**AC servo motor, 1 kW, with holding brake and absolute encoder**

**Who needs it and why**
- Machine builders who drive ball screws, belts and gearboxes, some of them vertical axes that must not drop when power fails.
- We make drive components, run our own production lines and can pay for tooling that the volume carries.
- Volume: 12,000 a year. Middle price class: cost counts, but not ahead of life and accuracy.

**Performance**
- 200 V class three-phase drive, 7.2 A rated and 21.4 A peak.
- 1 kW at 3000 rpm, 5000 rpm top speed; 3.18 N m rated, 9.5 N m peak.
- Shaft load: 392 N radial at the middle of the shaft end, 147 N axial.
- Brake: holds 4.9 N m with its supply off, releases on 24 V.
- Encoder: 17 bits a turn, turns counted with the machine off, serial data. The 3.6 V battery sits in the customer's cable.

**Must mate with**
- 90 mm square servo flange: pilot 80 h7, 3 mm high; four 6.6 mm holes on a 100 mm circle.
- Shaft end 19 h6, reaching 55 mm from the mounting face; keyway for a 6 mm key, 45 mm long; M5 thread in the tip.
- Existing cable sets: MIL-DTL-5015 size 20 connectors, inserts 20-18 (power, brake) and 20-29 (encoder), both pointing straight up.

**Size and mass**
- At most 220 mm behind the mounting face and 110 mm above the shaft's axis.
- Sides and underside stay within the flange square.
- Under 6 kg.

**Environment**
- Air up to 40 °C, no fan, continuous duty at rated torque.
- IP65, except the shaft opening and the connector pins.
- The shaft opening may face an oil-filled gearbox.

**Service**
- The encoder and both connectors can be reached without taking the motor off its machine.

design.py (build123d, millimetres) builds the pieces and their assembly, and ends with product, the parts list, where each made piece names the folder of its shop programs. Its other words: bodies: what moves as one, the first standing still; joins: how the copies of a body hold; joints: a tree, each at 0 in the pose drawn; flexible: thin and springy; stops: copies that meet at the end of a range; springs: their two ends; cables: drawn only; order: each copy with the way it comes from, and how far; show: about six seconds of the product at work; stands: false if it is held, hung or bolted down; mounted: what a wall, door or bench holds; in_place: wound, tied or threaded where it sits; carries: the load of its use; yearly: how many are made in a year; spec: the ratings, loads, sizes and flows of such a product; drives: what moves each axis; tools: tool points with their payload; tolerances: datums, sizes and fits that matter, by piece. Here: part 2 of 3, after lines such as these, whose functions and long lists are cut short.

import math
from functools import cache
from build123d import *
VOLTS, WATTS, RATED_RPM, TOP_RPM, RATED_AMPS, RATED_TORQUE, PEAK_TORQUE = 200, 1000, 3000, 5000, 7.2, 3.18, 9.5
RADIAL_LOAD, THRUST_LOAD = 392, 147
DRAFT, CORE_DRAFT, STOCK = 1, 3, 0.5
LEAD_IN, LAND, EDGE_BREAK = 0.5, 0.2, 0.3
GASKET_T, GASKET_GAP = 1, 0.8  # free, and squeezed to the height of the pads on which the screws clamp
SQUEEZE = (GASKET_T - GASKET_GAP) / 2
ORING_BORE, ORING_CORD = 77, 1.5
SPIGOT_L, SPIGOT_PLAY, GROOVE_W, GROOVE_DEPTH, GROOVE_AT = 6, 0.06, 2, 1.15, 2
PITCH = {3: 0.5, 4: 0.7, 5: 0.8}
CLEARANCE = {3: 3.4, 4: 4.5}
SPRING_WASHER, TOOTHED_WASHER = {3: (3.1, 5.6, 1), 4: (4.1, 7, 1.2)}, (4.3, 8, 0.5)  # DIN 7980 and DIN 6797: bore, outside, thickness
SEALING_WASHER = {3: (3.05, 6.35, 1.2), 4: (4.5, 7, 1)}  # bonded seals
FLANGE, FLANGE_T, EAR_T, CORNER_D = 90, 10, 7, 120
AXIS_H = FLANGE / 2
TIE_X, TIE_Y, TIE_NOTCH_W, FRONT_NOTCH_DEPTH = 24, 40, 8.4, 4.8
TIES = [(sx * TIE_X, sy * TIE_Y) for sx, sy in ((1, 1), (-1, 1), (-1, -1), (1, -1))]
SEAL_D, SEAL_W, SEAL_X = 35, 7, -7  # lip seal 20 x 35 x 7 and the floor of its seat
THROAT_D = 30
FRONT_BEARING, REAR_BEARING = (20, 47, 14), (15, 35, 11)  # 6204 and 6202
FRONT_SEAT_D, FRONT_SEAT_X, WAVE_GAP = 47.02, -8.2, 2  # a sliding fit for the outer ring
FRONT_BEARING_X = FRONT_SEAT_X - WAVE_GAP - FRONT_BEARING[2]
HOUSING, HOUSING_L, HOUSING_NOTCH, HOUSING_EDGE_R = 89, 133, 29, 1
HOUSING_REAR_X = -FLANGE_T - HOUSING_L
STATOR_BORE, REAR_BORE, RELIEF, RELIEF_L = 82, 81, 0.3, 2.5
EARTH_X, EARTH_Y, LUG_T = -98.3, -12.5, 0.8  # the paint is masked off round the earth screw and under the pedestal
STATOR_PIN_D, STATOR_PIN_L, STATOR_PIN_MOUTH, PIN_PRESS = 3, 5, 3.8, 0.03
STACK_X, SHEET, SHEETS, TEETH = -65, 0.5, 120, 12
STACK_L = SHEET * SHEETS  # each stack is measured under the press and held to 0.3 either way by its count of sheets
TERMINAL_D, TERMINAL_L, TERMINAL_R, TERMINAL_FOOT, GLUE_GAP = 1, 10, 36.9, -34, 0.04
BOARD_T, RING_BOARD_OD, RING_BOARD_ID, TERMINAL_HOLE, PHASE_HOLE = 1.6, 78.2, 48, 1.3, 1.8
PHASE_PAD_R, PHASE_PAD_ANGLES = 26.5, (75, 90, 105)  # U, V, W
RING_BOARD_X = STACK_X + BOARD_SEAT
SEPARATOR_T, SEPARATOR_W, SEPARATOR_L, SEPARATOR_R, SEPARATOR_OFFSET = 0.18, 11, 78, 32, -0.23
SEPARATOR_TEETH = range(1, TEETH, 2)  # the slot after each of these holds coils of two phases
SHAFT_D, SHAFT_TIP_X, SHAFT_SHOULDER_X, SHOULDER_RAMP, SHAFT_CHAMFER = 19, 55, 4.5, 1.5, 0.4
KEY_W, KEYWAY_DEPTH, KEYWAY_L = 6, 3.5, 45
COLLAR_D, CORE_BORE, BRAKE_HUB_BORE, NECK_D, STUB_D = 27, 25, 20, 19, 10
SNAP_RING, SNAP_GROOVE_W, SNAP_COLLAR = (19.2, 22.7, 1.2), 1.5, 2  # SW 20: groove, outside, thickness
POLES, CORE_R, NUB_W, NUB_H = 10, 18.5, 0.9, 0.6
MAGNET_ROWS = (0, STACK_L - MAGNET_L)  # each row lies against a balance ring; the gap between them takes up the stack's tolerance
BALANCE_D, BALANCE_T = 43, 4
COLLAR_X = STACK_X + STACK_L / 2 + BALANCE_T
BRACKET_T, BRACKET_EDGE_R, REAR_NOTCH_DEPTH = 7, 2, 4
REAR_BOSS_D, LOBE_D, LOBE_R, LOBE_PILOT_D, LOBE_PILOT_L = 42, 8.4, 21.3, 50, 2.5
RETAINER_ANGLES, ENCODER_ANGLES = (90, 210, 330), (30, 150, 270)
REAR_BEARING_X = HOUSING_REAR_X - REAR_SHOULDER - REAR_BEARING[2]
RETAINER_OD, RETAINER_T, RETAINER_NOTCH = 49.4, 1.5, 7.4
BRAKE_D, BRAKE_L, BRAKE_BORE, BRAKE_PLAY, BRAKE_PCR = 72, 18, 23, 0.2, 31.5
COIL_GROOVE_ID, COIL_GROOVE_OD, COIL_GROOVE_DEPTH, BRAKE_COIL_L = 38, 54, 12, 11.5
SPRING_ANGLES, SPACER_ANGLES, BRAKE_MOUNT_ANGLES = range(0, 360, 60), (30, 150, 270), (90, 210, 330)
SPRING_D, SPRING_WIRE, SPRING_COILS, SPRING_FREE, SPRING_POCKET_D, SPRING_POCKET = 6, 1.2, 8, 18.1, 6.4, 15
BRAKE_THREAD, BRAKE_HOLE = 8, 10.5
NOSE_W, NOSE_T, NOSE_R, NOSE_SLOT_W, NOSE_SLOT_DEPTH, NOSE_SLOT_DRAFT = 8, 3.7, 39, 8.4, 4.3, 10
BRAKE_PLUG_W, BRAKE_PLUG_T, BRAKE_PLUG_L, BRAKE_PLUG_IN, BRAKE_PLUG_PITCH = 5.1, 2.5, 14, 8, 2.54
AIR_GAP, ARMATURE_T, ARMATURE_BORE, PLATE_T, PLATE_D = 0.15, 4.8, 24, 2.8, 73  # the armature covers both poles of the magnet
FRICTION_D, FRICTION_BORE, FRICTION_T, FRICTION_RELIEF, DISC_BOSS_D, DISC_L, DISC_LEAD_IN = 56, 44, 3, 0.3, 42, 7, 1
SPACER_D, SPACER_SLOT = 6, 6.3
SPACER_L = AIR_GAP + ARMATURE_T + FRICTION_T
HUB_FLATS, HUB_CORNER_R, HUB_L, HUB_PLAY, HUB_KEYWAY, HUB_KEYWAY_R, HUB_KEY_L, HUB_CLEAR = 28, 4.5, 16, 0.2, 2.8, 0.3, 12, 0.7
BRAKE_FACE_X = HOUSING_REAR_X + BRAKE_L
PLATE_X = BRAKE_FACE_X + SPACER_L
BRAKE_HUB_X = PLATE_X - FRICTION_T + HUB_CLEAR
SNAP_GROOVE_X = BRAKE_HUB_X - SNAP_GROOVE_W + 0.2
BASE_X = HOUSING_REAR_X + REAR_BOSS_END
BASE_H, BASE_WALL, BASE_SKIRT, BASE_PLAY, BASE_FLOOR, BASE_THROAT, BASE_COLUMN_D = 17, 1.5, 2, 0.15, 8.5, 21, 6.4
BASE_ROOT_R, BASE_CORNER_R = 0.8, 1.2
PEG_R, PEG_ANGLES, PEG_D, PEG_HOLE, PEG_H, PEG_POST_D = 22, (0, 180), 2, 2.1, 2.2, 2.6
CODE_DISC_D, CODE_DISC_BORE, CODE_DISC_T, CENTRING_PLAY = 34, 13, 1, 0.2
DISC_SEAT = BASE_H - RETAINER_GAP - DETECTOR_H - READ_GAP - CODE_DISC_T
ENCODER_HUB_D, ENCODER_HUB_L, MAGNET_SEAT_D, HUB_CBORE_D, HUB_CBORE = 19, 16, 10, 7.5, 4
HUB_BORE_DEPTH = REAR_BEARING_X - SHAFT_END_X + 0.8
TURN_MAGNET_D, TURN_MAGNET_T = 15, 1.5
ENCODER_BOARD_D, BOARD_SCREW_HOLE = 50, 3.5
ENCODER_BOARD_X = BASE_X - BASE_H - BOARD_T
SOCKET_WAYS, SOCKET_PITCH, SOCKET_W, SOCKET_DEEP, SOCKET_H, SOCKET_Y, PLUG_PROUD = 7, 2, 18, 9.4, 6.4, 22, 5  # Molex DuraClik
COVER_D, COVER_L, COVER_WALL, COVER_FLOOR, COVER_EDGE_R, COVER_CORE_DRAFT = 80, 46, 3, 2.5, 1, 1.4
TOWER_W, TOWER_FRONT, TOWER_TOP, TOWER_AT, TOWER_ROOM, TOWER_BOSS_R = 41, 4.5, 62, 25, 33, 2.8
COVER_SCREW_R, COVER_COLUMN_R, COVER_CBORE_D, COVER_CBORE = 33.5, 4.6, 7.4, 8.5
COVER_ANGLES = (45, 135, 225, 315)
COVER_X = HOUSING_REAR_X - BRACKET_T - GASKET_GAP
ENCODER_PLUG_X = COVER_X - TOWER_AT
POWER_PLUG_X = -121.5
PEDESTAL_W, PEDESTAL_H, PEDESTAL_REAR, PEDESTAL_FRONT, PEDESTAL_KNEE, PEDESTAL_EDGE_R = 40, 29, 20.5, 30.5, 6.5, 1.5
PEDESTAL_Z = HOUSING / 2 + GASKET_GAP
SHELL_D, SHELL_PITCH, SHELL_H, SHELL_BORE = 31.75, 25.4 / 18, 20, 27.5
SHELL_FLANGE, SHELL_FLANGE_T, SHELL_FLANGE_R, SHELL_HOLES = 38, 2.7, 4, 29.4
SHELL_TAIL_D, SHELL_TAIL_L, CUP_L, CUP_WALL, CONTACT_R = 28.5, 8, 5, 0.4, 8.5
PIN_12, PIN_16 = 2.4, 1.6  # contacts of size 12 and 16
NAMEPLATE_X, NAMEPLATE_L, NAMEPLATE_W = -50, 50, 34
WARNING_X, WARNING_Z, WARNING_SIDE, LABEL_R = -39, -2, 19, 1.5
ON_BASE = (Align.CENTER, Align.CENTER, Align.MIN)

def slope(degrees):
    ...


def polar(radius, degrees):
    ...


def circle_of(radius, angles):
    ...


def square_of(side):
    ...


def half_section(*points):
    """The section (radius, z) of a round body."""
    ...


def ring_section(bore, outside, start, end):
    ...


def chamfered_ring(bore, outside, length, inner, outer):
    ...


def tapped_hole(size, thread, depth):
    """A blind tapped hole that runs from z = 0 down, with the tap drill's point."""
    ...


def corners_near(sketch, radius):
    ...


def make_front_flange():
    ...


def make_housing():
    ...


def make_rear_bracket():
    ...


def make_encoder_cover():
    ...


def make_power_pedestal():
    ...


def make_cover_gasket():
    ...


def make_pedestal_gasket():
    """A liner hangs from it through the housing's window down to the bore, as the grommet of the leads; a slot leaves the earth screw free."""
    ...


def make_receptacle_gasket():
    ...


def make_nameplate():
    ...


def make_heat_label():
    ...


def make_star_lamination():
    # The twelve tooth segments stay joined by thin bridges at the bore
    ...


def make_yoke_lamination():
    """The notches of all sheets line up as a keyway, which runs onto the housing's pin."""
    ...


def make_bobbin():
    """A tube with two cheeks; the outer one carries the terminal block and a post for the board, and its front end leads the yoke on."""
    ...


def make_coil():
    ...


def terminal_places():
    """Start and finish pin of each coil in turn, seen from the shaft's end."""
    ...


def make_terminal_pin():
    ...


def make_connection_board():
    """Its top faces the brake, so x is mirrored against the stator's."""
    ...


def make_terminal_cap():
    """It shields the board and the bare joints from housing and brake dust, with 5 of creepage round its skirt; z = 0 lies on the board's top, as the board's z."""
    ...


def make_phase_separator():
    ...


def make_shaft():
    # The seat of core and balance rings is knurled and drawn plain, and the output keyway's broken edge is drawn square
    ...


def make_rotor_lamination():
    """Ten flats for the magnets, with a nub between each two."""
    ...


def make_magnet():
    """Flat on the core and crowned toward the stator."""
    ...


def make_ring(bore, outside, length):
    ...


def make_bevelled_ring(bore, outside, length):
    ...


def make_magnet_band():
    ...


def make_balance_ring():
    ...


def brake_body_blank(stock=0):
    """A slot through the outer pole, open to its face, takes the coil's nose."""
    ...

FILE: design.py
def make_brake_body():
    """The magnet's iron: z = 0 lies on the rear bracket, the pole faces look forward."""
    with BuildPart() as body:
        add(brake_body_blank())
        with Locations((0, 0, BRAKE_L)):
            with Locations(*circle_of(BRAKE_PCR, SPRING_ANGLES)):
                Hole(SPRING_POCKET_D / 2, SPRING_POCKET)
            with Locations(*circle_of(BRAKE_PCR, SPACER_ANGLES)):
                add(tapped_hole(3, BRAKE_THREAD, BRAKE_HOLE), mode=Mode.SUBTRACT)
        with Locations(*[Location((x, y, 0), (180, 0, 0)) for x, y in circle_of(BRAKE_PCR, BRAKE_MOUNT_ANGLES)]):
            add(tapped_hole(4, BRAKE_THREAD, BRAKE_HOLE), mode=Mode.SUBTRACT)
    return body.part


def brake_socket_plane():
    """The floor of the socket in the coil's nose, with z toward its mouth."""
    return Plane((0, NOSE_R - BRAKE_PLUG_IN, BRAKE_COIL_L - NOSE_T / 2), x_dir=(1, 0, 0), z_dir=(0, 1, 0))


def make_brake_plug():  # without its latch and contacts
    with BuildPart() as plug:
        with BuildSketch():
            Rectangle(BRAKE_PLUG_W, BRAKE_PLUG_T)
            with Locations((BRAKE_PLUG_W / 2, BRAKE_PLUG_T / 2)):
                Rectangle(1, 1, align=(Align.CENTER, Align.MAX))
        extrude(amount=BRAKE_PLUG_L)
    return plug.part


def make_brake_coil():  # wire, former and resin as one ring
    """Both ends of the winding lie in a keyed socket in its nose, which stands under the housing's window."""
    with BuildPart() as coil:
        revolve(ring_section(COIL_GROOVE_ID + 0.2, COIL_GROOVE_OD - 0.2, 0, BRAKE_COIL_L), Axis.Z)
        with Locations((0, NOSE_R, BRAKE_COIL_L)):
            Box(NOSE_W, NOSE_R - COIL_GROOVE_OD / 2 + 1, NOSE_T, align=(Align.CENTER, Align.MAX, Align.MAX))
        with Locations(brake_socket_plane()):
            add(make_brake_plug(), mode=Mode.SUBTRACT)
    return coil.part


def make_brake_spring():
    return make_ring(SPRING_D - 2 * SPRING_WIRE, SPRING_D, SPRING_POCKET + AIR_GAP)


def make_brake_armature():
    """Three notches ride on the spacers, which take its torque."""
    with BuildPart() as armature:
        with BuildSketch():
            Circle(BRAKE_D / 2)
            Circle(ARMATURE_BORE / 2, mode=Mode.SUBTRACT)
            with PolarLocations(BRAKE_PCR + SPACER_SLOT / 2, 3, SPACER_ANGLES[0]):
                SlotCenterToCenter(SPACER_SLOT, SPACER_SLOT, mode=Mode.SUBTRACT)
        extrude(amount=ARMATURE_T)
    return armature.part


def make_pressure_plate():
    with BuildPart() as plate:
        with BuildSketch():
            Circle(PLATE_D / 2)
            Circle(FRICTION_BORE / 2, mode=Mode.SUBTRACT)
            with Locations(*circle_of(BRAKE_PCR, SPACER_ANGLES)):
                Circle(CLEARANCE[3] / 2, mode=Mode.SUBTRACT)
        extrude(amount=PLATE_T)
    return plate.part


def make_brake_spacer():
    with BuildPart() as spacer:
        Cylinder(SPACER_D / 2, SPACER_L, align=ON_BASE)
        chamfer(spacer.edges().filter_by(GeomType.CIRCLE), 0.3)
        Hole(CLEARANCE[3] / 2)
    return spacer.part


def hub_square(play=0):
    with BuildSketch() as square:
        RectangleRounded(HUB_FLATS + play, HUB_FLATS + play, HUB_CORNER_R + play / 2, rotation=45)
    return square.sketch


def make_friction_disc(stock=0):
    """It rubs on its outer ring only; a boss that reaches through the pressure plate lengthens the square hole, and leads the hub in."""
    rim, ring, boss, lean = FRICTION_D / 2, FRICTION_BORE / 2, DISC_BOSS_D / 2, slope(DRAFT)
    with BuildPart() as disc:
        revolve(half_section((0, FRICTION_RELIEF), (ring - FRICTION_RELIEF, FRICTION_RELIEF), (ring + stock, -stock), (rim - (FRICTION_T + stock) * lean, -stock), (rim + stock * lean, FRICTION_T + stock),
                             (boss, FRICTION_T + stock), (boss - (DISC_L - FRICTION_T) * lean, DISC_L), (0, DISC_L)), Axis.Z)
        extrude(hub_square(HUB_PLAY), amount=DISC_L, mode=Mode.SUBTRACT)
        with BuildSketch(Plane.XY.offset(DISC_L - DISC_LEAD_IN)):
            add(hub_square(HUB_PLAY))
        extrude(amount=DISC_LEAD_IN, taper=-45, mode=Mode.SUBTRACT)
    return disc.part


def hub_keyway():
    with BuildSketch() as keyway:
        Rectangle(BRAKE_HUB_BORE / 2 + HUB_KEYWAY, KEY_W + 0.03, align=(Align.MAX, Align.CENTER))
        fillet(keyway.vertices().group_by(Axis.X)[0], HUB_KEYWAY_R)
    return keyway.sketch


def brake_hub_blank():
    """The square with a pressed lead-in for the friction disc at each end."""
    with BuildPart() as blank:
        with BuildSketch(Plane.XY.offset(LEAD_IN)):
            add(hub_square())
        extrude(amount=HUB_L - 2 * LEAD_IN)
        for z, way in ((LEAD_IN, -1), (HUB_L - LEAD_IN, 1)):
            with BuildSketch(Plane.XY.offset(z)):
                add(hub_square(-2 * LAND))
            extrude(amount=way * LEAD_IN, taper=45)
    return blank.part


def make_brake_hub():
    """It slides on its key up to the shaft's shoulder, free of hoop stress, and a snap ring keeps it there."""
    with BuildPart() as hub:
        add(brake_hub_blank())
        with Locations(Location((0, 0, HUB_L)), Location((0, 0, 0), (180, 0, 0))):
            CounterSinkHole(BRAKE_HUB_BORE / 2, BRAKE_HUB_BORE / 2 + LEAD_IN, HUB_L, 90)
        extrude(hub_keyway(), amount=HUB_L, mode=Mode.SUBTRACT)
    return hub.part


def make_hub_key():  # DIN 6885 A
    with BuildPart() as key:
        with BuildSketch():
            SlotOverall(HUB_KEY_L, KEY_W)
        extrude(amount=KEY_W)
    return key.part


def make_snap_ring():
    bore, outside, thickness = SNAP_RING
    with BuildPart() as ring:
        revolve(ring_section(bore, outside, 0, thickness), Axis.Z, 345)
    return ring.part


# ================================================================ encoder, built with z toward the rear

def make_bearing_retainer():
    """Three lugs clamp the outer ring; the encoder base stands on the bracket between them."""
    with BuildPart() as retainer:
        with BuildSketch() as outline:
            Circle(RETAINER_OD / 2)
            with PolarLocations(LOBE_R + RETAINER_NOTCH / 2, 3, ENCODER_ANGLES[0]):
                SlotCenterToCenter(RETAINER_NOTCH, RETAINER_NOTCH, mode=Mode.SUBTRACT)
            fillet([v for v in corners_near(outline, RETAINER_OD / 2) if abs(v.Y) > 0.1], 1)
            Circle(THROAT_D / 2, mode=Mode.SUBTRACT)
            with Locations(*circle_of(LOBE_R, RETAINER_ANGLES)):
                Circle(CLEARANCE[3] / 2, mode=Mode.SUBTRACT)
        extrude(amount=RETAINER_T)
    return retainer.part


def make_encoder_base():
    """A resin ring with a dust floor; its skirt centres it on the bracket, three columns carry the board and two pegs locate it."""
    inside, floor_top = (LOBE_PILOT_D + BASE_PLAY) / 2, BASE_FLOOR + BASE_WALL
    outside, lean = inside + BASE_WALL, slope(DRAFT)
    columns, posts = (LOBE_R, BASE_COLUMN_D, ENCODER_ANGLES), (PEG_R, PEG_POST_D, PEG_ANGLES)
    with BuildPart() as base:
        revolve(half_section((inside + 0.4, -BASE_SKIRT), (outside + 0.2, -BASE_SKIRT), (outside + 0.2 - (BASE_H + BASE_SKIRT) * lean, BASE_H), (inside - 0.8, BASE_H), (inside - 1, floor_top),
                             (BASE_THROAT / 2, floor_top), (BASE_THROAT / 2, BASE_FLOOR), (inside - 0.2, BASE_FLOOR), (inside, 0.4 - BASE_SKIRT)), Axis.Z)
        for floor, end, kinds in ((BASE_FLOOR, 0, [columns]), (floor_top, BASE_H, [columns, posts])):
            with BuildSketch(Plane.XY.offset(floor)):
                for radius, tip, angles in kinds:
                    width = tip + 2 * abs(end - floor) * lean
                    with PolarLocations(radius, len(angles), angles[0]):
                        Circle(width / 2)
                        Rectangle(inside + BASE_WALL / 5 - radius, width, align=(Align.MIN, Align.CENTER))
            extrude(amount=end - floor, taper=DRAFT)
        # rounded where columns and posts meet the wall, then all round both sides of the floor
        inner_edges = [e for e in base.edges() if math.hypot(e.center().X, e.center().Y) < inside and e.geom_type != GeomType.LINE]
        fillet([e for e in inner_edges if e.bounding_box().size.Z > BASE_SKIRT], BASE_CORNER_R)
        floors = base.faces().filter_by(Plane.XY).filter_by_position(Axis.Z, BASE_FLOOR - 0.01, floor_top + 0.01)
        fillet([e for face in floors for e in face.outer_wire().edges()], BASE_ROOT_R)
        with Locations(*[(x, y, BASE_H) for x, y in circle_of(PEG_R, PEG_ANGLES)]):
            Cylinder(PEG_D / 2, PEG_H, align=ON_BASE)
        chamfer(base.edges().group_by(Axis.Z)[-1], 0.4)
        with Locations(*circle_of(LOBE_R, ENCODER_ANGLES)):
            Cone(CLEARANCE[3] / 2 + 0.15, CLEARANCE[3] / 2, BASE_H, align=ON_BASE, mode=Mode.SUBTRACT)
    return base.part


def encoder_hub_profile():
    """From the face on the bearing's inner ring along the outside to the rear end."""
    r, disc, seat, shoulder = ENCODER_HUB_D / 2, (CODE_DISC_BORE - CENTRING_PLAY) / 2, MAGNET_SEAT_D / 2 - 0.03, ENCODER_HUB_L - TURN_MAGNET_T
    return [(r - 0.3, 0), (r, 0.3), (r, DISC_SEAT), (disc, DISC_SEAT), (disc, shoulder - 0.3), (disc - 0.3, shoulder), (seat, shoulder), (seat, ENCODER_HUB_L - 0.3), (seat - 0.3, ENCODER_HUB_L)]


def make_encoder_hub():
    """It is shrunk on the ground stub, and the end screw holds it against the bearing's inner ring."""
    depth, bore, hole, cbore, floor = HUB_BORE_DEPTH, STUB_D / 2, CLEARANCE[4] / 2, HUB_CBORE_D / 2, ENCODER_HUB_L - HUB_CBORE
    with BuildPart() as hub:
        revolve(half_section(*encoder_hub_profile(), (cbore, ENCODER_HUB_L), (cbore, floor), (hole, floor), (hole, depth), (bore, depth), (bore, LEAD_IN), (bore + LEAD_IN, 0)), Axis.Z)
    return hub.part


def make_encoder_board():
    """It closes the base, so that neither dust nor the harness reaches what turns."""
    with BuildPart() as board:
        with BuildSketch():
            Circle(ENCODER_BOARD_D / 2)
            with Locations(*circle_of(LOBE_R, ENCODER_ANGLES)):
                Circle(BOARD_SCREW_HOLE / 2, mode=Mode.SUBTRACT)
            with Locations(*circle_of(PEG_R, PEG_ANGLES)):
                Circle(PEG_HOLE / 2, mode=Mode.SUBTRACT)
        extrude(amount=BOARD_T)
    return board.part


def make_encoder_socket():
    """Side entry: y = 0 is its mouth."""
    with BuildPart() as socket:
        Box(SOCKET_W, SOCKET_DEEP, SOCKET_H, align=(Align.CENTER, Align.MAX, Align.MIN))
        with Locations((0, 0, 0.7)):
            Box(SOCKET_W - 2, SOCKET_DEEP - 1, SOCKET_H - 1.4, align=(Align.CENTER, Align.MAX, Align.MIN), mode=Mode.SUBTRACT)
            with Locations((2, 0, 0)):
                Box(1, SOCKET_DEEP - 1, SOCKET_H, align=(Align.CENTER, Align.MAX, Align.MIN), mode=Mode.SUBTRACT)
    return socket.part


def make_encoder_plug():  # without its latch and contacts
    with BuildPart() as plug:
        with Locations((0, 1 - SOCKET_DEEP, 0.7)):
            Box(SOCKET_W - 2, SOCKET_DEEP - 1 + PLUG_PROUD, SOCKET_H - 1.4, align=(Align.CENTER, Align.MIN, Align.MIN))
            with Locations((2, 0, 0)):
                Box(0.9, SOCKET_DEEP - 1 + PLUG_PROUD, SOCKET_H - 0.7, align=(Align.CENTER, Align.MIN, Align.MIN))
    return plug.part


# ================================================================ bought parts

# Inserts 20-18 and 20-29, lettered clockwise from the key
POWER_CONTACTS = dict(zip("ABCDEFGHI", circle_of(CONTACT_R, range(135, -225, -45)) + [(0, 0)]))
ENCODER_CONTACTS = dict(zip("ABCDEFGHJKLMNPRST", circle_of(9.8, range(165, -195, -30)) + circle_of(4.4, range(144, -216, -72))))
PHASE_CONTACTS = "FIB"


def receptacle_flange(hole=3.2):
    with BuildSketch() as flange:
        RectangleRounded(SHELL_FLANGE, SHELL_FLANGE, SHELL_FLANGE_R)
        with Locations(*square_of(SHELL_HOLES)):
            Circle(hole / 2, mode=Mode.SUBTRACT)
    return flange.sketch


def make_receptacle(contacts, heavy=""):
    """Box-mount receptacle with pin contacts, polarising key and solder cups; z = 0 is the flange's underside."""
    crest, top, insert = SHELL_D / 2, SHELL_FLANGE_T + SHELL_H, SHELL_FLANGE_T + 3
    root = crest - 0.55 * SHELL_PITCH
    starts = [top - 2 - SHELL_PITCH * k for k in range(12, 0, -1)]  # the coupling thread as rings
    thread = [p for z in starts for p in ((root, z + 0.1 * SHELL_PITCH), (crest, z + 0.42 * SHELL_PITCH), (crest, z + 0.58 * SHELL_PITCH), (root, z + 0.9 * SHELL_PITCH))]
    with BuildPart() as receptacle:
        extrude(receptacle_flange(), amount=SHELL_FLANGE_T)
        revolve(half_section((0, -SHELL_TAIL_L), (SHELL_TAIL_D / 2, -SHELL_TAIL_L), (SHELL_TAIL_D / 2, SHELL_FLANGE_T), (root, SHELL_FLANGE_T), *thread, (root, top - 0.4), (root - 0.4, top),
                             (SHELL_BORE / 2 + 0.3, top), (SHELL_BORE / 2, top - 0.3), (SHELL_BORE / 2, insert), (0, insert)), Axis.Z)
        with Locations((-SHELL_BORE / 2, 0, insert)):
            Box(2.2, 2, SHELL_H - 4, align=ON_BASE)
        for letter, (x, y) in contacts.items():
            pin = (PIN_12 if letter in heavy else PIN_16) / 2
            with Locations((x, y, -SHELL_TAIL_L - CUP_L)):
                Cylinder(pin, CUP_L + SHELL_TAIL_L + insert + 12, align=ON_BASE)
                Cylinder(pin + CUP_WALL, CUP_L, align=ON_BASE)
    return receptacle.part


def ball_track(bore, outside, width, play=0):
    with BuildSketch(Plane.XZ) as track:
        with Locations(((bore + outside) / 4, width / 2)):
            Circle(0.145 * (outside - bore) + play)
    return track.sketch


def make_inner_ring(bore, outside, width):
    with BuildPart() as ring:
        revolve(chamfered_ring(bore, bore + 0.32 * (outside - bore), width, 0.5, 0.1), Axis.Z)
        revolve(ball_track(bore, outside, width, 0.02), Axis.Z, mode=Mode.SUBTRACT)
    return ring.part


def make_outer_ring(bore, outside, width):
    # Balls, cage and both seals are one body with the outer ring
    inner, shoulder = bore + 0.32 * (outside - bore) + 0.4, bore + 0.72 * (outside - bore)
    with BuildPart() as ring:
        revolve(chamfered_ring(shoulder, outside, width, 0.1, 0.5), Axis.Z)
        revolve(ring_section(inner, shoulder + 1, 0.3, width - 0.3), Axis.Z)
        revolve(ball_track(bore, outside, width), Axis.Z)
    return ring.part


def make_oil_seal():
    """z = 0 is the open side, which faces the gearbox's oil; the sprung lip and the dust lip press on the shaft."""
    r, big = FRONT_BEARING[0] / 2, SEAL_D / 2 + 0.05
    with BuildPart() as seal:
        revolve(half_section((big - 0.3, 0), (big, 0.3), (big, SEAL_W - 0.7), (big - 0.5, SEAL_W), (r + 1, SEAL_W), (r - 0.1, SEAL_W + 0.3), (r + 0.9, SEAL_W - 2), (r - 0.2, 1.8), (r + 0.6, 0.8),
                             (r + 2.6, 0.8), (r + 2.6, SEAL_W - 1.8), (big - 1.8, SEAL_W - 1.8), (big - 1.8, 0)), Axis.Z)
    return seal.part


def make_wave_washer():
    """Four waves, 3.8 high when free; drawn as fitted, 0.2 into the bearing that it presses."""
    strip, width, radius = 0.46, 3.8, 21.4
    with BuildPart() as washer:
        for k in range(48):
            angle = 7.5 * k + 3.75
            height = strip / 2 + (WAVE_GAP + 0.2 - strip) * (1 - math.cos(math.radians(4 * angle))) / 2
            with BuildSketch(Plane((*polar(radius, angle), height), x_dir=(*polar(1, angle), 0), z_dir=(*polar(1, angle + 90), 0))):
                Rectangle(width, strip)
        loft()
    return washer.part


def make_o_ring(bore):
    """Stretched onto the floor of its groove."""
    with BuildPart() as ring:
        Torus((bore - SPIGOT_PLAY + ORING_CORD) / 2 - GROOVE_DEPTH, ORING_CORD / 2)
    return ring.part


def make_earth_lug():
    with BuildPart() as lug:
        with BuildSketch():
            Circle(4)
            Rectangle(7.5, 3.6, align=(Align.MIN, Align.CENTER))
            Circle(4.3 / 2, mode=Mode.SUBTRACT)
        extrude(amount=LUG_T)
        with Locations(Plane((6, 0, 1.3), z_dir=(1, 0, 1))):
            Cylinder(1.7, 4.5, align=ON_BASE)
    return lug.part


def shank(size, length):
    tip = 0.12 * size
    return [(0, -length), (size / 2 - tip, -length), (size / 2, tip - length), (size / 2, 0)]


def make_cap_screw(size, length):  # ISO 4762, M4
    with BuildPart() as screw:
        revolve(half_section(*shank(size, length), (3.5, 0), (3.5, size - 0.4), (3.1, size), (0, size)), Axis.Z)
        with BuildSketch(Plane.XY.offset(size)):
            RegularPolygon(1.5, 6, major_radius=False)
        extrude(amount=-2.2, mode=Mode.SUBTRACT)
    return screw.part


def make_pan_screw(size, length):  # ISO 7045
    head, height = {3: (5.6, 2.4), 4: (8, 3.1)}[size]
    with BuildPart() as screw:
        with BuildSketch(Plane.XZ):
            with BuildLine():
                side = Polyline((head * 0.29, height), (0, height), *shank(size, length), (head / 2, 0), (head / 2, 0.45 * height))
                RadiusArc(side @ 0, side @ 1, 0.4 * head)
            make_face()
        revolve(axis=Axis.Z)
        with BuildSketch(Plane.XY.offset(height)):
            Rectangle(size, size / 4)
            Rectangle(size / 4, size)
        extrude(amount=-0.6 * height, mode=Mode.SUBTRACT)
    return screw.part


def make_stator_pin():  # ISO 2338
    with BuildPart() as pin:
        Cylinder(STATOR_PIN_D / 2, STATOR_PIN_L, align=ON_BASE)
        chamfer(pin.edges().filter_by(GeomType.CIRCLE), 0.3)
    return pin.part


# ================================================================ places

def forward(x, turn=0):
    """On the shaft's axis, z toward the tip."""
    return Plane((x, 0, AXIS_H), x_dir=(0, 1, 0), z_dir=(1, 0, 0)).location * Rot(0, 0, turn)


def backward(x, turn=0):
    """On the shaft's axis, z toward the rear."""
    return Plane((x, 0, AXIS_H), x_dir=(0, -1, 0), z_dir=(-1, 0, 0)).location * Rot(0, 0, turn)


def upright(x, height, y=0):
    return Pos(x, y, AXIS_H + height)


STACK_REAR_X = STACK_X - STACK_L / 2
TOOTH_ANGLES = [360 * k / TEETH for k in range(TEETH)]
POLE_ANGLES = [360 * k / POLES for k in range(POLES)]
POWER_SEAT = upright(POWER_PLUG_X, PEDESTAL_Z + PEDESTAL_H + GASKET_GAP)
ENCODER_SEAT = upright(ENCODER_PLUG_X, TOWER_TOP + GASKET_GAP)
EARTH_SEAT = upright(EARTH_X, HOUSING / 2 + TOOTHED_WASHER[2], EARTH_Y) * Rot(0, 0, 90)
SOCKET_SEAT = backward(ENCODER_BOARD_X) * Pos(0, SOCKET_Y)
BRAKE_COIL_SEAT = forward(BRAKE_FACE_X - COIL_GROOVE_DEPTH)
BRAKE_PLUG_SEAT = BRAKE_COIL_SEAT * brake_socket_plane().location
SLOT_ANGLES = [360 * (k + 0.5) / TEETH for k in SEPARATOR_TEETH]
POWER_SCREWS, ENCODER_PLUG_SCREWS = ([seat * Pos(x, y, SHELL_FLANGE_T) for x, y in square_of(SHELL_HOLES)] for seat in (POWER_SEAT, ENCODER_SEAT))
COVER_SCREWS = [backward(COVER_X - COVER_L + COVER_CBORE) * Pos(at) for at in circle_of(COVER_SCREW_R, COVER_ANGLES)]
RETAINER_SCREWS, BOARD_SCREWS = ([backward(x) * Pos(at) for at in circle_of(LOBE_R, angles)] for x, angles in ((REAR_BEARING_X - RETAINER_T, RETAINER_ANGLES), (ENCODER_BOARD_X, ENCODER_ANGLES)))


def over(washer):
    return Pos(0, 0, washer[2])


if __name__ == "__main__":
    star, yoke, core = make_star_lamination(), make_yoke_lamination(), make_rotor_lamination()
    bobbin, coil, terminal, magnet = make_bobbin(), make_coil(), make_terminal_pin(), make_magnet()
    balance_ring, spring, spacer = make_balance_ring(), make_brake_spring(), make_brake_spacer()
    receptacle_gasket, separator = make_receptacle_gasket(), make_phase_separator()
    spring_washer, seal_m3, seal_m4 = (make_ring(*sizes) for sizes in (SPRING_WASHER[3], SEALING_WASHER[3], SEALING_WASHER[4]))
    m4x12, m4x16, m4x45 = (make_cap_screw(4, length) for length in (12, 16, 45))
    m3x8, m3x10, m3x16, m3x25, m3x40 = (make_pan_screw(3, length) for length in (8, 10, 16, 25, 40))
    assembly = Compound(children=[
        forward(-FLANGE_T) * make_housing(),  # Housing-1
        forward(0) * make_front_flange(),  # Front flange-1
        forward(HOUSING_REAR_X) * make_rear_bracket(),  # Rear bracket-1
        forward(COVER_X) * make_encoder_cover(),  # Encoder cover-1
        upright(POWER_PLUG_X, PEDESTAL_Z) * make_power_pedestal(),  # Power pedestal-1
        forward(-FLANGE_T - GROOVE_AT - GROOVE_W / 2) * make_o_ring(STATOR_BORE),  # Front O-ring-1
        forward(HOUSING_REAR_X + GROOVE_AT + GROOVE_W / 2) * make_o_ring(REAR_BORE),  # Rear O-ring-1
        backward(SEAL_X + SEAL_W) * make_oil_seal(),  # Oil seal-1
        forward(COVER_X - SQUEEZE) * make_cover_gasket(),  # Cover gasket-1
        upright(POWER_PLUG_X, HOUSING / 2 - SQUEEZE) * make_pedestal_gasket(),  # Pedestal gasket-1
        *[seat * Pos(0, 0, SQUEEZE - GASKET_T) * receptacle_gasket for seat in (POWER_SEAT, ENCODER_SEAT)],  # Receptacle gasket
        POWER_SEAT * make_receptacle(POWER_CONTACTS, PHASE_CONTACTS),  # Power receptacle-1
        ENCODER_SEAT * make_receptacle(ENCODER_CONTACTS),  # Encoder receptacle-1
        *[place * seal_m3 for place in POWER_SCREWS + ENCODER_PLUG_SCREWS],  # Sealing washer M3
        *[place * over(SEALING_WASHER[3]) * m3x40 for place in POWER_SCREWS],  # Pedestal screw, thread lock
        *[place * over(SEALING_WASHER[3]) * m3x10 for place in ENCODER_PLUG_SCREWS],  # Receptacle screw, thread lock
        *[place * Pos(tie) * m4x16 for place in (forward(-FRONT_NOTCH_DEPTH), backward(HOUSING_REAR_X - BRACKET_T + REAR_NOTCH_DEPTH)) for tie in TIES],  # Tie screw, thread lock
        *[place * seal_m4 for place in COVER_SCREWS],  # Sealing washer M4
        *[place * over(SEALING_WASHER[4]) * m4x45 for place in COVER_SCREWS],  # Cover screw, thread lock
        upright(EARTH_X, HOUSING / 2, EARTH_Y) * make_ring(*TOOTHED_WASHER),  # Earth washer-1
        EARTH_SEAT * make_earth_lug(),  # Earth lug-1
        EARTH_SEAT * Pos(0, 0, LUG_T) * make_ring(*SPRING_WASHER[4]),  # Spring washer M4-1
        EARTH_SEAT * Pos(0, 0, LUG_T) * over(SPRING_WASHER[4]) * make_pan_screw(4, 8),  # Earth screw-1
        upright(NAMEPLATE_X, HOUSING / 2) * make_nameplate(),  # Nameplate-1
        upright(WARNING_X, WARNING_Z, -HOUSING / 2) * Rot(90, 0, 0) * make_heat_label(),  # Heat label-1
        upright(STACK_X, 0, -HOUSING / 2) * Rot(-90, 0, 0) * make_stator_pin(),  # Stator pin-1

        *[forward(STACK_REAR_X + k * SHEET) * star for k in range(SHEETS)],  # Stator star lamination
        *[forward(STACK_REAR_X + k * SHEET) * yoke for k in range(SHEETS)],  # Stator yoke lamination
        *[forward(STACK_X, turn) * bobbin for turn in TOOTH_ANGLES],  # Bobbin
        *[forward(STACK_X, turn) * coil for turn in TOOTH_ANGLES],  # Stator coil
        *[forward(STACK_X + TERMINAL_FOOT) * Pos(at) * terminal for at in terminal_places()],  # Terminal pin
        backward(RING_BOARD_X) * make_connection_board(),  # Connection board-1
        backward(RING_BOARD_X - BOARD_T) * make_terminal_cap(),  # Terminal cap-1
        *[forward(RING_BOARD_X + SEPARATOR_L / 2, turn) * Pos(SEPARATOR_R, SEPARATOR_OFFSET) * Rot(-90, 0, 0) * separator for turn in SLOT_ANGLES],  # Phase separator
        forward(0) * make_shaft(),  # Shaft-1
        *[forward(STACK_REAR_X + STACK_L - (k + 1) * SHEET) * core for k in range(SHEETS)],  # Rotor lamination
        *[forward(STACK_REAR_X + row, turn) * magnet for row in MAGNET_ROWS for turn in POLE_ANGLES],  # Rotor magnet
        forward(STACK_REAR_X) * make_magnet_band(),  # Magnet band-1
        *[forward(x) * balance_ring for x in (COLLAR_X - BALANCE_T, STACK_REAR_X - BALANCE_T)],  # Balance ring
        forward(FRONT_BEARING_X) * make_inner_ring(*FRONT_BEARING),  # Front bearing inner ring-1
        forward(FRONT_BEARING_X) * make_outer_ring(*FRONT_BEARING),  # Front bearing outer ring-1
        forward(REAR_BEARING_X) * make_inner_ring(*REAR_BEARING),  # Rear bearing inner ring-1
        forward(REAR_BEARING_X) * make_outer_ring(*REAR_BEARING),  # Rear bearing outer ring-1
        backward(FRONT_SEAT_X) * make_wave_washer(),  # Wave washer-1
        backward(REAR_BEARING_X) * make_bearing_retainer(),  # Bearing retainer-1
        *[place * spring_washer for place in RETAINER_SCREWS + BOARD_SCREWS],  # Spring washer M3
        *[place * over(SPRING_WASHER[3]) * m3x8 for place in RETAINER_SCREWS],  # Retainer screw
        forward(HOUSING_REAR_X) * make_brake_body(),  # Brake body-1
        BRAKE_COIL_SEAT * make_brake_coil(),  # Brake coil-1
        BRAKE_PLUG_SEAT * make_brake_plug(),  # Brake plug-1
        *[forward(BRAKE_FACE_X - SPRING_POCKET) * Pos(at) * spring for at in circle_of(BRAKE_PCR, SPRING_ANGLES)],  # Brake spring
        forward(BRAKE_FACE_X + AIR_GAP) * make_brake_armature(),  # Brake armature-1
        forward(PLATE_X - FRICTION_T) * make_friction_disc(),  # Friction disc-1
        forward(PLATE_X) * make_pressure_plate(),  # Pressure plate-1
        *[forward(BRAKE_FACE_X) * Pos(at) * spacer for at in circle_of(BRAKE_PCR, SPACER_ANGLES)],  # Brake spacer
        *[forward(PLATE_X + PLATE_T) * Pos(at) * m3x16 for at in circle_of(BRAKE_PCR, SPACER_ANGLES)],  # Plate screw, thread lock
        *[backward(HOUSING_REAR_X - BRACKET_T) * Pos(at) * m4x12 for at in circle_of(BRAKE_PCR, BRAKE_MOUNT_ANGLES)],  # Brake screw, thread lock
        forward(BRAKE_HUB_X) * make_brake_hub(),  # Brake hub-1
        upright(BRAKE_HUB_X + HUB_L / 2, 0, KEYWAY_DEPTH - BRAKE_HUB_BORE / 2) * Rot(90, 0, 0) * make_hub_key(),  # Hub key-1
        forward(SNAP_GROOVE_X) * make_snap_ring(),  # Hub snap ring-1
        backward(BASE_X) * make_encoder_base(),  # Encoder base-1
        backward(REAR_BEARING_X) * make_encoder_hub(),  # Encoder hub-1
        backward(REAR_BEARING_X - DISC_SEAT) * make_bevelled_ring(CODE_DISC_BORE, CODE_DISC_D, CODE_DISC_T),  # Code disc-1
        backward(REAR_BEARING_X - ENCODER_HUB_L + TURN_MAGNET_T) * make_bevelled_ring(MAGNET_SEAT_D, TURN_MAGNET_D, TURN_MAGNET_T),  # Turn counter magnet-1
        backward(REAR_BEARING_X - ENCODER_HUB_L + HUB_CBORE) * m4x12,  # Hub screw, thread lock-1
        backward(BASE_X - BASE_H) * make_encoder_board(),  # Encoder board-1
        *[place * over(SPRING_WASHER[3]) * m3x25 for place in BOARD_SCREWS],  # Encoder screw
        SOCKET_SEAT * make_encoder_socket(),  # Encoder socket-1
        SOCKET_SEAT * make_encoder_plug(),  # Encoder plug-1
    ])


# ================================================================ product

def copies(name, count, first=1):
    return [f"{name}-{k}" for k in range(first, first + count)]


def chain(names, how):
    return [[a, b, how] for a, b in zip(names, names[1:])]


def point(x, y=0, height=0):
    return [x, y, AXIS_H + height]


def radial(degrees):
    return [0, *polar(1, degrees)]


def put(names, way, travel):
    return {"put": [names] if isinstance(names, str) else names, "from": way, "travel": travel}


def stacked(name, sheets, way):
    return {"group": name, "steps": [{"put": sheets[:1]}] + [put(sheet, way, 5) for sheet in sheets[1:]]}


def lead(d, colour, *stations):
    return {"d": d, "finish": f"{colour} plastic", "through": [["frame", list(at), list(way)] for at, way in stations]}


def cup(seat, contact):
    return (seat * Pos(*contact, -SHELL_TAIL_L - CUP_L)).position


def slack_turn(x, first_y, last_y):
    """One upright turn in the pedestal, which starts and ends x ahead of the receptacle's axis."""
    drift = (last_y - first_y) / 4
    return [(point(POWER_PLUG_X + x - SLACK_R + along, first_y + k * drift, SLACK_H + up), [-up, 0.6 * drift * (0 < k < 4), along]) for k, (along, up) in enumerate(circle_of(SLACK_R, range(0, 450, 90)))]


def fit(diameter, z, size, position=0.03, ra=1.6):
    return {"at": [diameter / 2, 0, z], "size": size, "position": position, "ra": ra}


def seated(face, register, *features):
    return {"general": "ISO 2768-mK", "datums": [face, register["at"]], "features": [{key: register[key] for key in ("at", "size", "ra")}, *features]}


def level(radius, z, band):
    return {"at": [radius, 0, z], "place": band}


def keyway_width(diameter, end):
    """N9 to DIN 6885, stated on the round end, which is cut in one pass with the flanks."""
    return {"at": [KEYWAY_DEPTH / 2 - diameter / 2, 0, end], "size": [-0.03, 0]}


def thickness(radius, size, band):
    return {"general": "ISO 2768-mK", "datums": [[radius, 0, 0]], "features": [level(radius, size, band)]}


def made(name, material, finish):
    return {name: {"folder": name.lower().replace(" ", "_"), "material": material, "finish": finish}}


FRONT, REAR, UP, DOWN, NEAR = [1, 0, 0], [-1, 0, 0], [0, 0, 1], [0, 0, -1], [0, -1, 0]
STARS, YOKES, CORES = (copies(f"{name} lamination", SHEETS) for name in ("Stator star", "Stator yoke", "Rotor"))
BOBBINS, COILS, TERMINALS = copies("Bobbin", TEETH), copies("Stator coil", TEETH), copies("Terminal pin", 2 * TEETH)
MAGNETS, SPRINGS, SPACERS = copies("Rotor magnet", POLES * len(MAGNET_ROWS)), copies("Brake spring", len(SPRING_ANGLES)), copies("Brake spacer", 3)
SEPARATORS = copies("Phase separator", len(SLOT_ANGLES))
BLACK, ELECTRICAL = "#161816 paint", "electrical steel M400-50A"
BEARING_BUILD = "-2RZ C3, sealed, with polyurea grease for 150 C"

# Supply: all rails come from the servo drive's cabinet, which is left out. It holds the fuses and the overload trip, and its stop circuit cuts the phases and the brake supply.
# - Phases U, V, W: 200 V class, 7.2 A rated, 21.4 A peak; power receptacle F, I, B -> three AWG 16 leads -> connection board -> coils in star.
# - Earth: power receptacle E and D, bridged at their cups -> AWG 16 lead -> lug between a toothed and a spring washer, under a screw of its own on the housing.
# - Brake: 24 V, 0.75 A from the drive's brake relay; power receptacle G, H -> two AWG 22 leads -> keyed plug -> brake coil.
# - Encoder: 5 V, 0.1 A (H, G), RS-485 data (K, L), 3.6 V battery (T, S), shield (J); encoder receptacle -> seven AWG 22 leads -> keyed plug.
# All leads are insulated with ETFE for 150 C.
# Each power lead makes a turn in the pedestal, so that the receptacle lifts out far enough to be soldered; the earth lead has the most slack.
PHASE_TURN, SLACK_R, SLACK_H, EARTH_TURN_R, EARTH_TURN_AT, EARTH_RISE = 6, 6.2, 53.5, 8, 14.5, 1
PHASE_LANES, BRAKE_LANES, BRAKE_TURN_AT = ((-11, -8.5), (4.3, 1.8), (11, 8.5)), ((-4.3, -6), (-2.2, -0.4)), -4  # y at the start and the end of each turn
phase_leads = [lead(2, colour, (point(RING_BOARD_X - BOARD_T, -x, y), REAR), (point(RING_BOARD_X - BOARD_T - PHASE_TURN, -x, y + PHASE_TURN), UP),
                    (point(RING_BOARD_X - BOARD_T - PHASE_TURN, -x, PLATE_D / 2 + 1), UP), *slack_turn(0, *lane), (cup(POWER_SEAT, POWER_CONTACTS[letter]), UP))
               for (x, y), letter, lane, colour in zip(circle_of(PHASE_PAD_R, PHASE_PAD_ANGLES), PHASE_CONTACTS, PHASE_LANES, ("red", "white", "black"))]
barrel = EARTH_SEAT * Plane((6, 0, 1.3), z_dir=(1, 0, 1)).location * Pos(0, 0, 4.5)
earth_turn = [(point(POWER_PLUG_X + EARTH_TURN_AT + x, y, SLACK_H + (k - 2) * EARTH_RISE), [-y, x, 0.6 * EARTH_RISE]) for k, (x, y) in enumerate(circle_of(EARTH_TURN_R, range(90, 540, 90)))]
earth_lead = lead(2, "green", (barrel.position, Plane(barrel).z_dir), *earth_turn, (point(POWER_PLUG_X + EARTH_TURN_AT - EARTH_TURN_R, 0.5, SLACK_H + 2.2 * EARTH_RISE), [0, -1, 0.1]),
                  (cup(POWER_SEAT, POWER_CONTACTS["E"]), UP))
earth_cups = [cup(POWER_SEAT, POWER_CONTACTS[letter]) + Vector(0, 0, CUP_L / 2) for letter in "ED"]
across = (earth_cups[1] - earth_cups[0]).normalized()
earth_bridge = lead(2, "green", *[(at + across * side * (PIN_16 / 2 + CUP_WALL), across) for at, side in zip(earth_cups, (1, -1))])
brake_leads = [lead(1.3, "yellow", ((BRAKE_PLUG_SEAT * Pos(side * BRAKE_PLUG_PITCH / 2, 0, BRAKE_PLUG_L)).position, UP), *slack_turn(BRAKE_TURN_AT, *lane), (cup(POWER_SEAT, POWER_CONTACTS[letter]), UP))
               for side, letter, lane in zip((-1, 1), "GH", BRAKE_LANES)]
LOOP_BEND, LOOP_DROP = 3.6, 50  # the harness is 150 long, so that it is plugged and unplugged with the cover 80 back; it then hangs in a loop behind the board
plug_ways = [(SOCKET_SEAT * Pos((3 - way) * SOCKET_PITCH, PLUG_PROUD, SOCKET_H / 2)).position for way in range(SOCKET_WAYS)]
loop = [(0, 0, UP), (1, LOOP_BEND, REAR), (2, 0, DOWN), (2, -LOOP_DROP, DOWN), (3, -LOOP_DROP - LOOP_BEND, REAR), (4, -LOOP_DROP, UP), (4, 0, UP)]
encoder_leads = [lead(1.2, colour, *[(at + Vector(-bends * LOOP_BEND, 0, rise), way) for bends, rise, way in loop], (cup(ENCODER_SEAT, ENCODER_CONTACTS[letter]), UP))
                 for at, letter, colour in zip(plug_ways, "HGKLTSJ", ("red", "black", "blue", "purple", "orange", "brown", "green"))]

product = {
    "name": "AC servo motor 1 kW 3000 rpm with holding brake and absolute encoder",
    "yearly": 12000,
    "pieces": {
        **made("Housing", "aluminium 6063-T6", BLACK),
        **made("Front flange", "aluminium A380", BLACK),  # its mounting face and pilot stay bright metal
        **made("Rear bracket", "aluminium A380", BLACK),
        **made("Encoder cover", "aluminium A380", BLACK),
        **made("Power pedestal", "aluminium A380", BLACK),
        **made("Cover gasket", "rubber NBR", "black rubber"),
        **made("Pedestal gasket", "rubber FKM", "black rubber"),
        **made("Receptacle gasket", "rubber NBR", "black rubber"),
        **made("Nameplate", "PET", "#c9c9c6 plastic"),
        **made("Heat label", "PET", "#b5c83c plastic"),
        **made("Stator star lamination", ELECTRICAL, "steel"),
        **made("Stator yoke lamination", ELECTRICAL, "steel"),
        **made("Bobbin", "PPS-GF40", "#e6dcc0 plastic"),
        "Stator coil": {"folder": "stator_coil", "material": "copper", "finish": "copper", "flexible": True},
        **made("Connection board", "FR4", "green plastic"),
        **made("Terminal cap", "PPS-GF40", "#e6dcc0 plastic"),
        "Phase separator": {"folder": "phase_separator", "material": "PET", "finish": "#efe8d0 plastic", "flexible": True},  # class F polyester film faced with aramid paper
        **made("Shaft", "steel C45", "steel"),
        **made("Rotor lamination", ELECTRICAL, "steel"),
        **made("Balance ring", "aluminium 6061-T6", "aluminium"),
        **made("Bearing retainer", "structural steel S355", "zinc steel"),
        **made("Brake body", "sintered steel", "blackened steel"),  # soft-magnetic iron powder without carbon
        **made("Brake spring", "spring steel", "steel"),  # chrome-silicon wire, heat-set
        **made("Brake armature", "steel DC01", "blackened steel"),
        **made("Friction disc", "bakelite", "#5a4630 plastic"),  # a resin-bonded brake lining with a static friction of 0.35 or more from -20 to 150 C
        **made("Pressure plate", "steel DC01", "blackened steel"),
        **made("Brake spacer", "free-cutting steel 11SMnPb30", "steel"),
        **made("Brake hub", "sintered steel", "steel"),
        **made("Encoder base", "PPS-GF40", "black plastic"),
        **made("Encoder hub", "aluminium 6061-T6", "aluminium"),
        **made("Encoder board", "FR4", "green plastic"),
        "Terminal pin": {"bought": "terminal pin 1 x 10, tinned brass", "material": "brass", "finish": "tin", "grams": 0.07},
        "Rotor magnet": {"bought": "NdFeB magnet segment N48SH 11 x 3.6 x 29.7", "material": "steel", "finish": "nickel", "grams": 8.1},
        "Magnet band": {"bought": "glass-fibre banding tape 0.2, resin-impregnated", "material": "fabric", "finish": "#d8cfa8 plastic", "grams": 3},
        # Both bearings are sealed and greased for life; their C3 clearance leaves play after the press fit, with the rotor warmer than the frame
        "Front bearing inner ring": {"bought": f"ball bearing 6204{BEARING_BUILD}", "material": "bearing steel 100Cr6", "finish": "steel"},
        "Front bearing outer ring": {"bought": f"ball bearing 6204{BEARING_BUILD}", "material": "bearing steel 100Cr6", "finish": "steel"},
        "Rear bearing inner ring": {"bought": f"ball bearing 6202{BEARING_BUILD}", "material": "bearing steel 100Cr6", "finish": "steel"},
        "Rear bearing outer ring": {"bought": f"ball bearing 6202{BEARING_BUILD}", "material": "bearing steel 100Cr6", "finish": "steel"},
        "Wave washer": {"bought": "wave spring washer 39 x 46.6 x 0.46 for a 47 bearing, 3.8 free, 130 N at 2", "material": "spring steel", "finish": "steel", "grams": 1.9, "flexible": True},
        "Oil seal": {"bought": "rotary shaft seal TC 20 x 35 x 7 FKM", "material": "rubber FKM", "finish": "#553520 rubber", "grams": 7},
        "Front O-ring": {"bought": f"ORING {ORING_BORE + 1}x{ORING_CORD}", "material": "rubber FKM"},
        "Rear O-ring": {"bought": f"ORING {ORING_BORE}x{ORING_CORD}", "material": "rubber FKM"},
        "Brake coil": {"bought": "encapsulated brake coil 24 V 18 W with a keyed 2-way socket", "material": "copper", "finish": "#8a4b24 plastic", "grams": 73},
        "Brake plug": {"bought": "crimp plug 2.54 pitch, 2 ways, 3 A, 125 C, keyed and latched", "material": "PA6", "finish": "black plastic", "grams": 0.3},
        "Hub key": {"bought": "parallel key DIN 6885 A 6 x 6 x 12", "material": "steel C45", "finish": "steel", "grams": 3},
        "Hub snap ring": {"bought": "snap ring SW 20 for shafts, circlip without lugs", "material": "spring steel", "finish": "blackened steel", "grams": 1, "flexible": True},
        "Code disc": {"bought": "reflective glass code disc 34 x 13 x 1, absolute", "material": "glass", "finish": "chrome", "grams": 2},
        "Turn counter magnet": {"bought": "ring magnet N35SH 15 x 10 x 1.5, diametral", "material": "steel", "finish": "nickel", "grams": 1.1},
        "Encoder socket": {"bought": "Molex DuraClik socket 502352-0700, 7 ways, 125 C", "material": "PA6-GF30", "finish": "#e6dcc0 plastic", "grams": 1.2},
        "Encoder plug": {"bought": "Molex DuraClik ISL plug 560123-0700, 7 ways, 125 C, keyed", "material": "PBT-GF30", "finish": "white plastic", "grams": 1.2},
        "Power receptacle": {"bought": "circular connector MS3102A20-18P, 9 pins, 23 A", "material": "aluminium", "finish": "#1d231b paint", "grams": 45},
        "Encoder receptacle": {"bought": "circular connector MS3102A20-29P, 17 pins", "material": "aluminium", "finish": "#1d231b paint", "grams": 45},
        "Earth lug": {"bought": "ring terminal M4, 1.5 mm2, angled", "material": "copper", "finish": "tin", "grams": 0.7},
        "Stator pin": {"bought": "ISO2338 3x5", "finish": BLACK},  # its end is touched up after fitting
        "Spring washer M3": {"bought": "spring lock washer DIN 7980 M3", "material": "spring steel", "finish": "blackened steel", "grams": 0.1},
        "Spring washer M4": {"bought": "spring lock washer DIN 7980 M4", "material": "spring steel", "finish": "zinc steel", "grams": 0.2},
        "Sealing washer M3": {"bought": "bonded washer 3.05 x 6.35 x 1.2, steel with an NBR lip", "material": "steel", "finish": "blackened steel", "grams": 0.2},
        "Sealing washer M4": {"bought": "bonded washer 4.5 x 7 x 1, steel with an NBR lip", "material": "steel", "finish": "blackened steel", "grams": 0.15},
        "Earth washer": {"bought": "toothed lock washer DIN 6797 M4", "material": "spring steel", "finish": "zinc steel", "grams": 0.1},
        "Pedestal screw, thread lock": {"bought": "pan head screw DIN 7985 M3 x 40", "material": "steel", "finish": "blackened steel", "grams": 2.3,
                                        "threads": [{"male": True, "d": 3, "pitch": PITCH[3], "from": [0, 0, 0], "to": [0, 0, -40]}]},
        "Receptacle screw, thread lock": {"bought": "ISO7045 M3x10", "finish": "blackened steel"},
        "Tie screw, thread lock": {"bought": "ISO4762 M4x16"},
        "Cover screw, thread lock": {"bought": "ISO4762 M4x45"},
        "Earth screw": {"bought": "ISO7045 M4x8"},
        "Retainer screw": {"bought": "ISO7045 M3x8"},
        "Plate screw, thread lock": {"bought": "ISO7045 M3x16"},
        "Brake screw, thread lock": {"bought": "ISO4762 M4x12"},
        "Hub screw, thread lock": {"bought": "ISO4762 M4x12"},
        "Encoder screw": {"bought": "ISO7045 M3x25"},
    },
    "bodies": {
        "frame": ["Housing-1"],
        # The friction disc turns with the rotor, but slides on its hub and runs clear once the brake is released
        "rotor": ["Shaft-1", *CORES, *MAGNETS, "Magnet band-1", *copies("Balance ring", 2), "Front bearing inner ring-1", "Rear bearing inner ring-1",
                  "Brake hub-1", "Hub key-1", "Hub snap ring-1", "Friction disc-1", "Encoder hub-1", "Code disc-1", "Turn counter magnet-1", "Hub screw, thread lock-1"],
        "armature": ["Brake armature-1"],
    },
    "joins": [
        *chain(STARS, "glue"), *chain(YOKES, "glue"), *chain(CORES, "glue"),  # bonding varnish, baked under pressure; the drawn steel includes it
        *[[star, yoke, "press"] for star, yoke in zip(STARS, YOKES)],
        *[[yoke, "Housing-1", "press"] for yoke in YOKES[round(RELIEF_L / SHEET):]],  # shrunk into the heated housing from the end of the relief on
        *[[bobbin, other, "glue"] for coil, bobbin in zip(COILS, BOBBINS) for other in (coil, STARS[SHEETS // 2])],
        *[[separator, COILS[k], "glue"] for separator, k in zip(SEPARATORS, SEPARATOR_TEETH)],
        ["Terminal cap-1", "Connection board-1", "glue"],
        # The wrapped coil ends and the board are soldered with SnSb5, which melts at 235 C
        *[[pin, other, how] for k, pin in enumerate(TERMINALS) for other, how in ((BOBBINS[k // 2], "glue"), (COILS[k // 2], "solder"), ("Connection board-1", "solder"))],
        ["Stator pin-1", "Housing-1", "press"],
        *[[name, "Shaft-1", "press"] for name in [*CORES, *copies("Balance ring", 2), "Front bearing inner ring-1", "Rear bearing inner ring-1", "Encoder hub-1"]],
        ["Brake hub-1", "Shaft-1", "glue"],  # retaining compound, against fretting on the key
        ["Hub key-1", "Shaft-1", "press"],  # tapped into an N9 keyway, which is drawn at the key's size
        *[[magnet, f"Balance ring-{2 - k // POLES}", "glue"] for k, magnet in enumerate(MAGNETS)],
        *[["Magnet band-1", magnet, "glue"] for magnet in MAGNETS],
        ["Oil seal-1", "Front flange-1", "press"],
        ["Brake coil-1", "Brake body-1", "glue"],
        ["Brake plug-1", "Brake coil-1", "press"],  # it latches, and unplugs by hand
        ["Code disc-1", "Encoder hub-1", "glue"],
        ["Turn counter magnet-1", "Encoder hub-1", "glue"],
        ["Encoder socket-1", "Encoder board-1", "solder"],
        ["Encoder plug-1", "Encoder socket-1", "press"],  # it latches, and unplugs by hand
        ["Nameplate-1", "Housing-1", "glue"],
        ["Heat label-1", "Housing-1", "glue"],
    ],
    "joints": [
        {"name": "shaft", "type": "hinge", "on": "frame", "moves": "rotor", "at": point(0), "axis": FRONT},
        {"name": "brake release", "type": "slide", "on": "frame", "moves": "armature", "at": point(BRAKE_FACE_X + AIR_GAP), "axis": REAR, "range": [0, AIR_GAP]},
    ],
    "stops": [
        {"joint": "brake release", "at": 0, "between": ["Brake armature-1", "Friction disc-1"]},
        {"joint": "brake release", "at": AIR_GAP, "between": ["Brake armature-1", "Brake body-1"]},
    ],
    "springs": [{"copy": name, "from": ["frame", point(BRAKE_FACE_X - SPRING_POCKET, *at)], "to": ["armature", point(BRAKE_FACE_X + AIR_GAP, *at)]}
                for name, at in zip(SPRINGS, circle_of(BRAKE_PCR, SPRING_ANGLES))],
    "drives": [{"joint": "shaft", "by": ["Stator coil-1", "Rotor magnet-1"], "rated": RATED_TORQUE, "peak": PEAK_TORQUE, "speed": 6 * TOP_RPM, "brake": True}],
    "tools": [{"on": "Shaft-1", "at": point(SHAFT_TIP_X / 2), "payload_kg": round(RADIAL_LOAD / 9.81)}],
    "cables": [*phase_leads, earth_lead, earth_bridge, *brake_leads, *encoder_leads],
    "order": [
        {"group": "wound housing", "steps": [
            {"put": ["Housing-1"]},
            {"group": "stator", "steps": [
                stacked("star", STARS, FRONT), {"put": ["@star"]},
                *[step for k, turn in enumerate(TOOTH_ANGLES) for step in (
                    {"group": f"pole {k + 1}", "steps": [{"put": [BOBBINS[k]]}, put(TERMINALS[2 * k:2 * k + 2], REAR, 10), {"put": [COILS[k]], "in_place": "wound"}]},
                    put(f"@pole {k + 1}", radial(turn), 20))],
                # The yoke is warmed to 150 C, and drops over the teeth with 0.04 of play onto the plate on which the star stands
                stacked("yoke", YOKES, FRONT), put("@yoke", FRONT, 75),
                put("Connection board-1", REAR, 10),
                put(SEPARATORS, FRONT, 80),
            ]},
            # The pin goes in first: its round side leads the yoke's keyway, and so clocks the stator while the hot housing is still loose
            put("Stator pin-1", NEAR, 10),
            put("@stator", FRONT, 105),
            put("Terminal cap-1", REAR, 50),
        ]},
        # The motor is built up on its shaft, which stands in the nest: each press fit on the shaft is made with its other end on the anvil, so that no ball takes the force
        {"group": "motor", "steps": [
            stacked("core", CORES, REAR), {"put": ["Shaft-1"]},
            *[put(name, REAR, 140) for name in ("Balance ring-1", "@core", "Balance ring-2")],
            *[put(name, radial(turn), 10) for name, turn in zip(MAGNETS, POLE_ANGLES * len(MAGNET_ROWS))],
            {"put": ["Magnet band-1"], "in_place": "wound"},
            put("Hub key-1", NEAR, 10),
            put("Brake hub-1", REAR, 65),
            put("Hub snap ring-1", REAR, 50),
            {"group": "rear end", "steps": [
                {"group": "brake", "steps": [
                    {"put": ["Brake body-1"]}, put("Brake coil-1", FRONT, 20), put(SPRINGS, FRONT, 20), put("Brake armature-1", FRONT, 10), put(SPACERS, FRONT, 10),
                    put("Friction disc-1", FRONT, 10), put("Pressure plate-1", FRONT, 10), put(copies("Plate screw, thread lock", 3), FRONT, 20),
                ]},
                {"put": ["Rear bracket-1"]}, {"put": ["Rear O-ring-1"], "in_place": "opened"},
                put("@brake", FRONT, 15), put(copies("Brake screw, thread lock", 3), REAR, 20),
            ]},
            # The brake meets its hub on the bench, in plain view, released by 24 V at its socket: the disc floats 1 at most, and the lead-ins catch 1.8
            put("@rear end", REAR, 60),
            put(["Rear bearing inner ring-1", "Rear bearing outer ring-1"], REAR, 25),
            put("Bearing retainer-1", REAR, 15),
            put(copies("Spring washer M3", 3), REAR, 15),
            put(copies("Retainer screw", 3), REAR, 15),
            # The shaft is turned over onto its bare stub and held by a mandrel in the tip's centre; the housing slides down over it on a guide
            put("@wound housing", FRONT, 205),
            put(copies("Tie screw, thread lock", 4, 5), REAR, 25),
            put(["Front bearing inner ring-1", "Front bearing outer ring-1"], FRONT, 85),
            {"group": "front end", "steps": [{"put": ["Front flange-1"]}, {"put": ["Front O-ring-1"], "in_place": "opened"}, put("Wave washer-1", REAR, 20)]},
            put("@front end", FRONT, 85),
            put(copies("Tie screw, thread lock", 4), FRONT, 25),
            # Back on its tip, it takes the warmed hub before the encoder base hides the stub
            put("Encoder hub-1", REAR, 25),
            put("Hub screw, thread lock-1", REAR, 20),
        ]},
        {"put": ["@motor"]},
        put("Oil seal-1", FRONT, 65),
        put("Encoder base-1", REAR, 25),
        # The shaft turns in its own bearings under a camera while the disc's track is pushed true to 0.003, which leaves 0.7 arc minutes; ultraviolet light then sets the glue
        put("Code disc-1", REAR, 10),
        put("Turn counter magnet-1", REAR, 10),
        {"group": "detector", "steps": [{"put": ["Encoder board-1"]}, put("Encoder socket-1", REAR, 10)]},
        put("@detector", REAR, 15),
        put(copies("Spring washer M3", 3, 4), REAR, 10),
        put(copies("Encoder screw", 3), REAR, 30),
        {"group": "cover", "steps": [
            {"put": ["Encoder cover-1"]},
            *[put(name, UP, 25) for name in ("Receptacle gasket-2", "Encoder receptacle-1", copies("Sealing washer M3", 4, 5), copies("Receptacle screw, thread lock", 4))],
        ]},
        put("Cover gasket-1", REAR, 35),
        # The harness is plugged in the open; on the test stand the detector then calibrates itself, and the commutation angle is stored
        put("Encoder plug-1", UP, 15),
        put("@cover", REAR, 40),
        put(copies("Sealing washer M4", 4), REAR, 15),
        put(copies("Cover screw, thread lock", 4), REAR, 55),
        *[put(name, UP, 15) for name in ("Pedestal gasket-1", "Brake plug-1", "Earth washer-1", "Earth lug-1", "Spring washer M4-1", "Earth screw-1", "Power pedestal-1")],
        *[put(name, UP, 45) for name in ("Receptacle gasket-1", "Power receptacle-1", copies("Sealing washer M3", 4), copies("Pedestal screw, thread lock", 4), "Nameplate-1")],
        put("Heat label-1", NEAR, 10),
    ],
    "show": [
        {"move": {"brake release": AIR_GAP}, "seconds": 0.4},
        {"move": {"shaft": -90}, "seconds": 0.7},
        {"move": {"shaft": -180}, "seconds": 0.7},
        {"move": {"shaft": -900}, "seconds": 2.2, "steady": True},
        {"move": {"shaft": 0}, "seconds": 2},
        {"move": {"brake release": 0}, "seconds": 0.4},
    ],
    "carries": [{"on": ["Shaft-1"], "newtons": RADIAL_LOAD}],
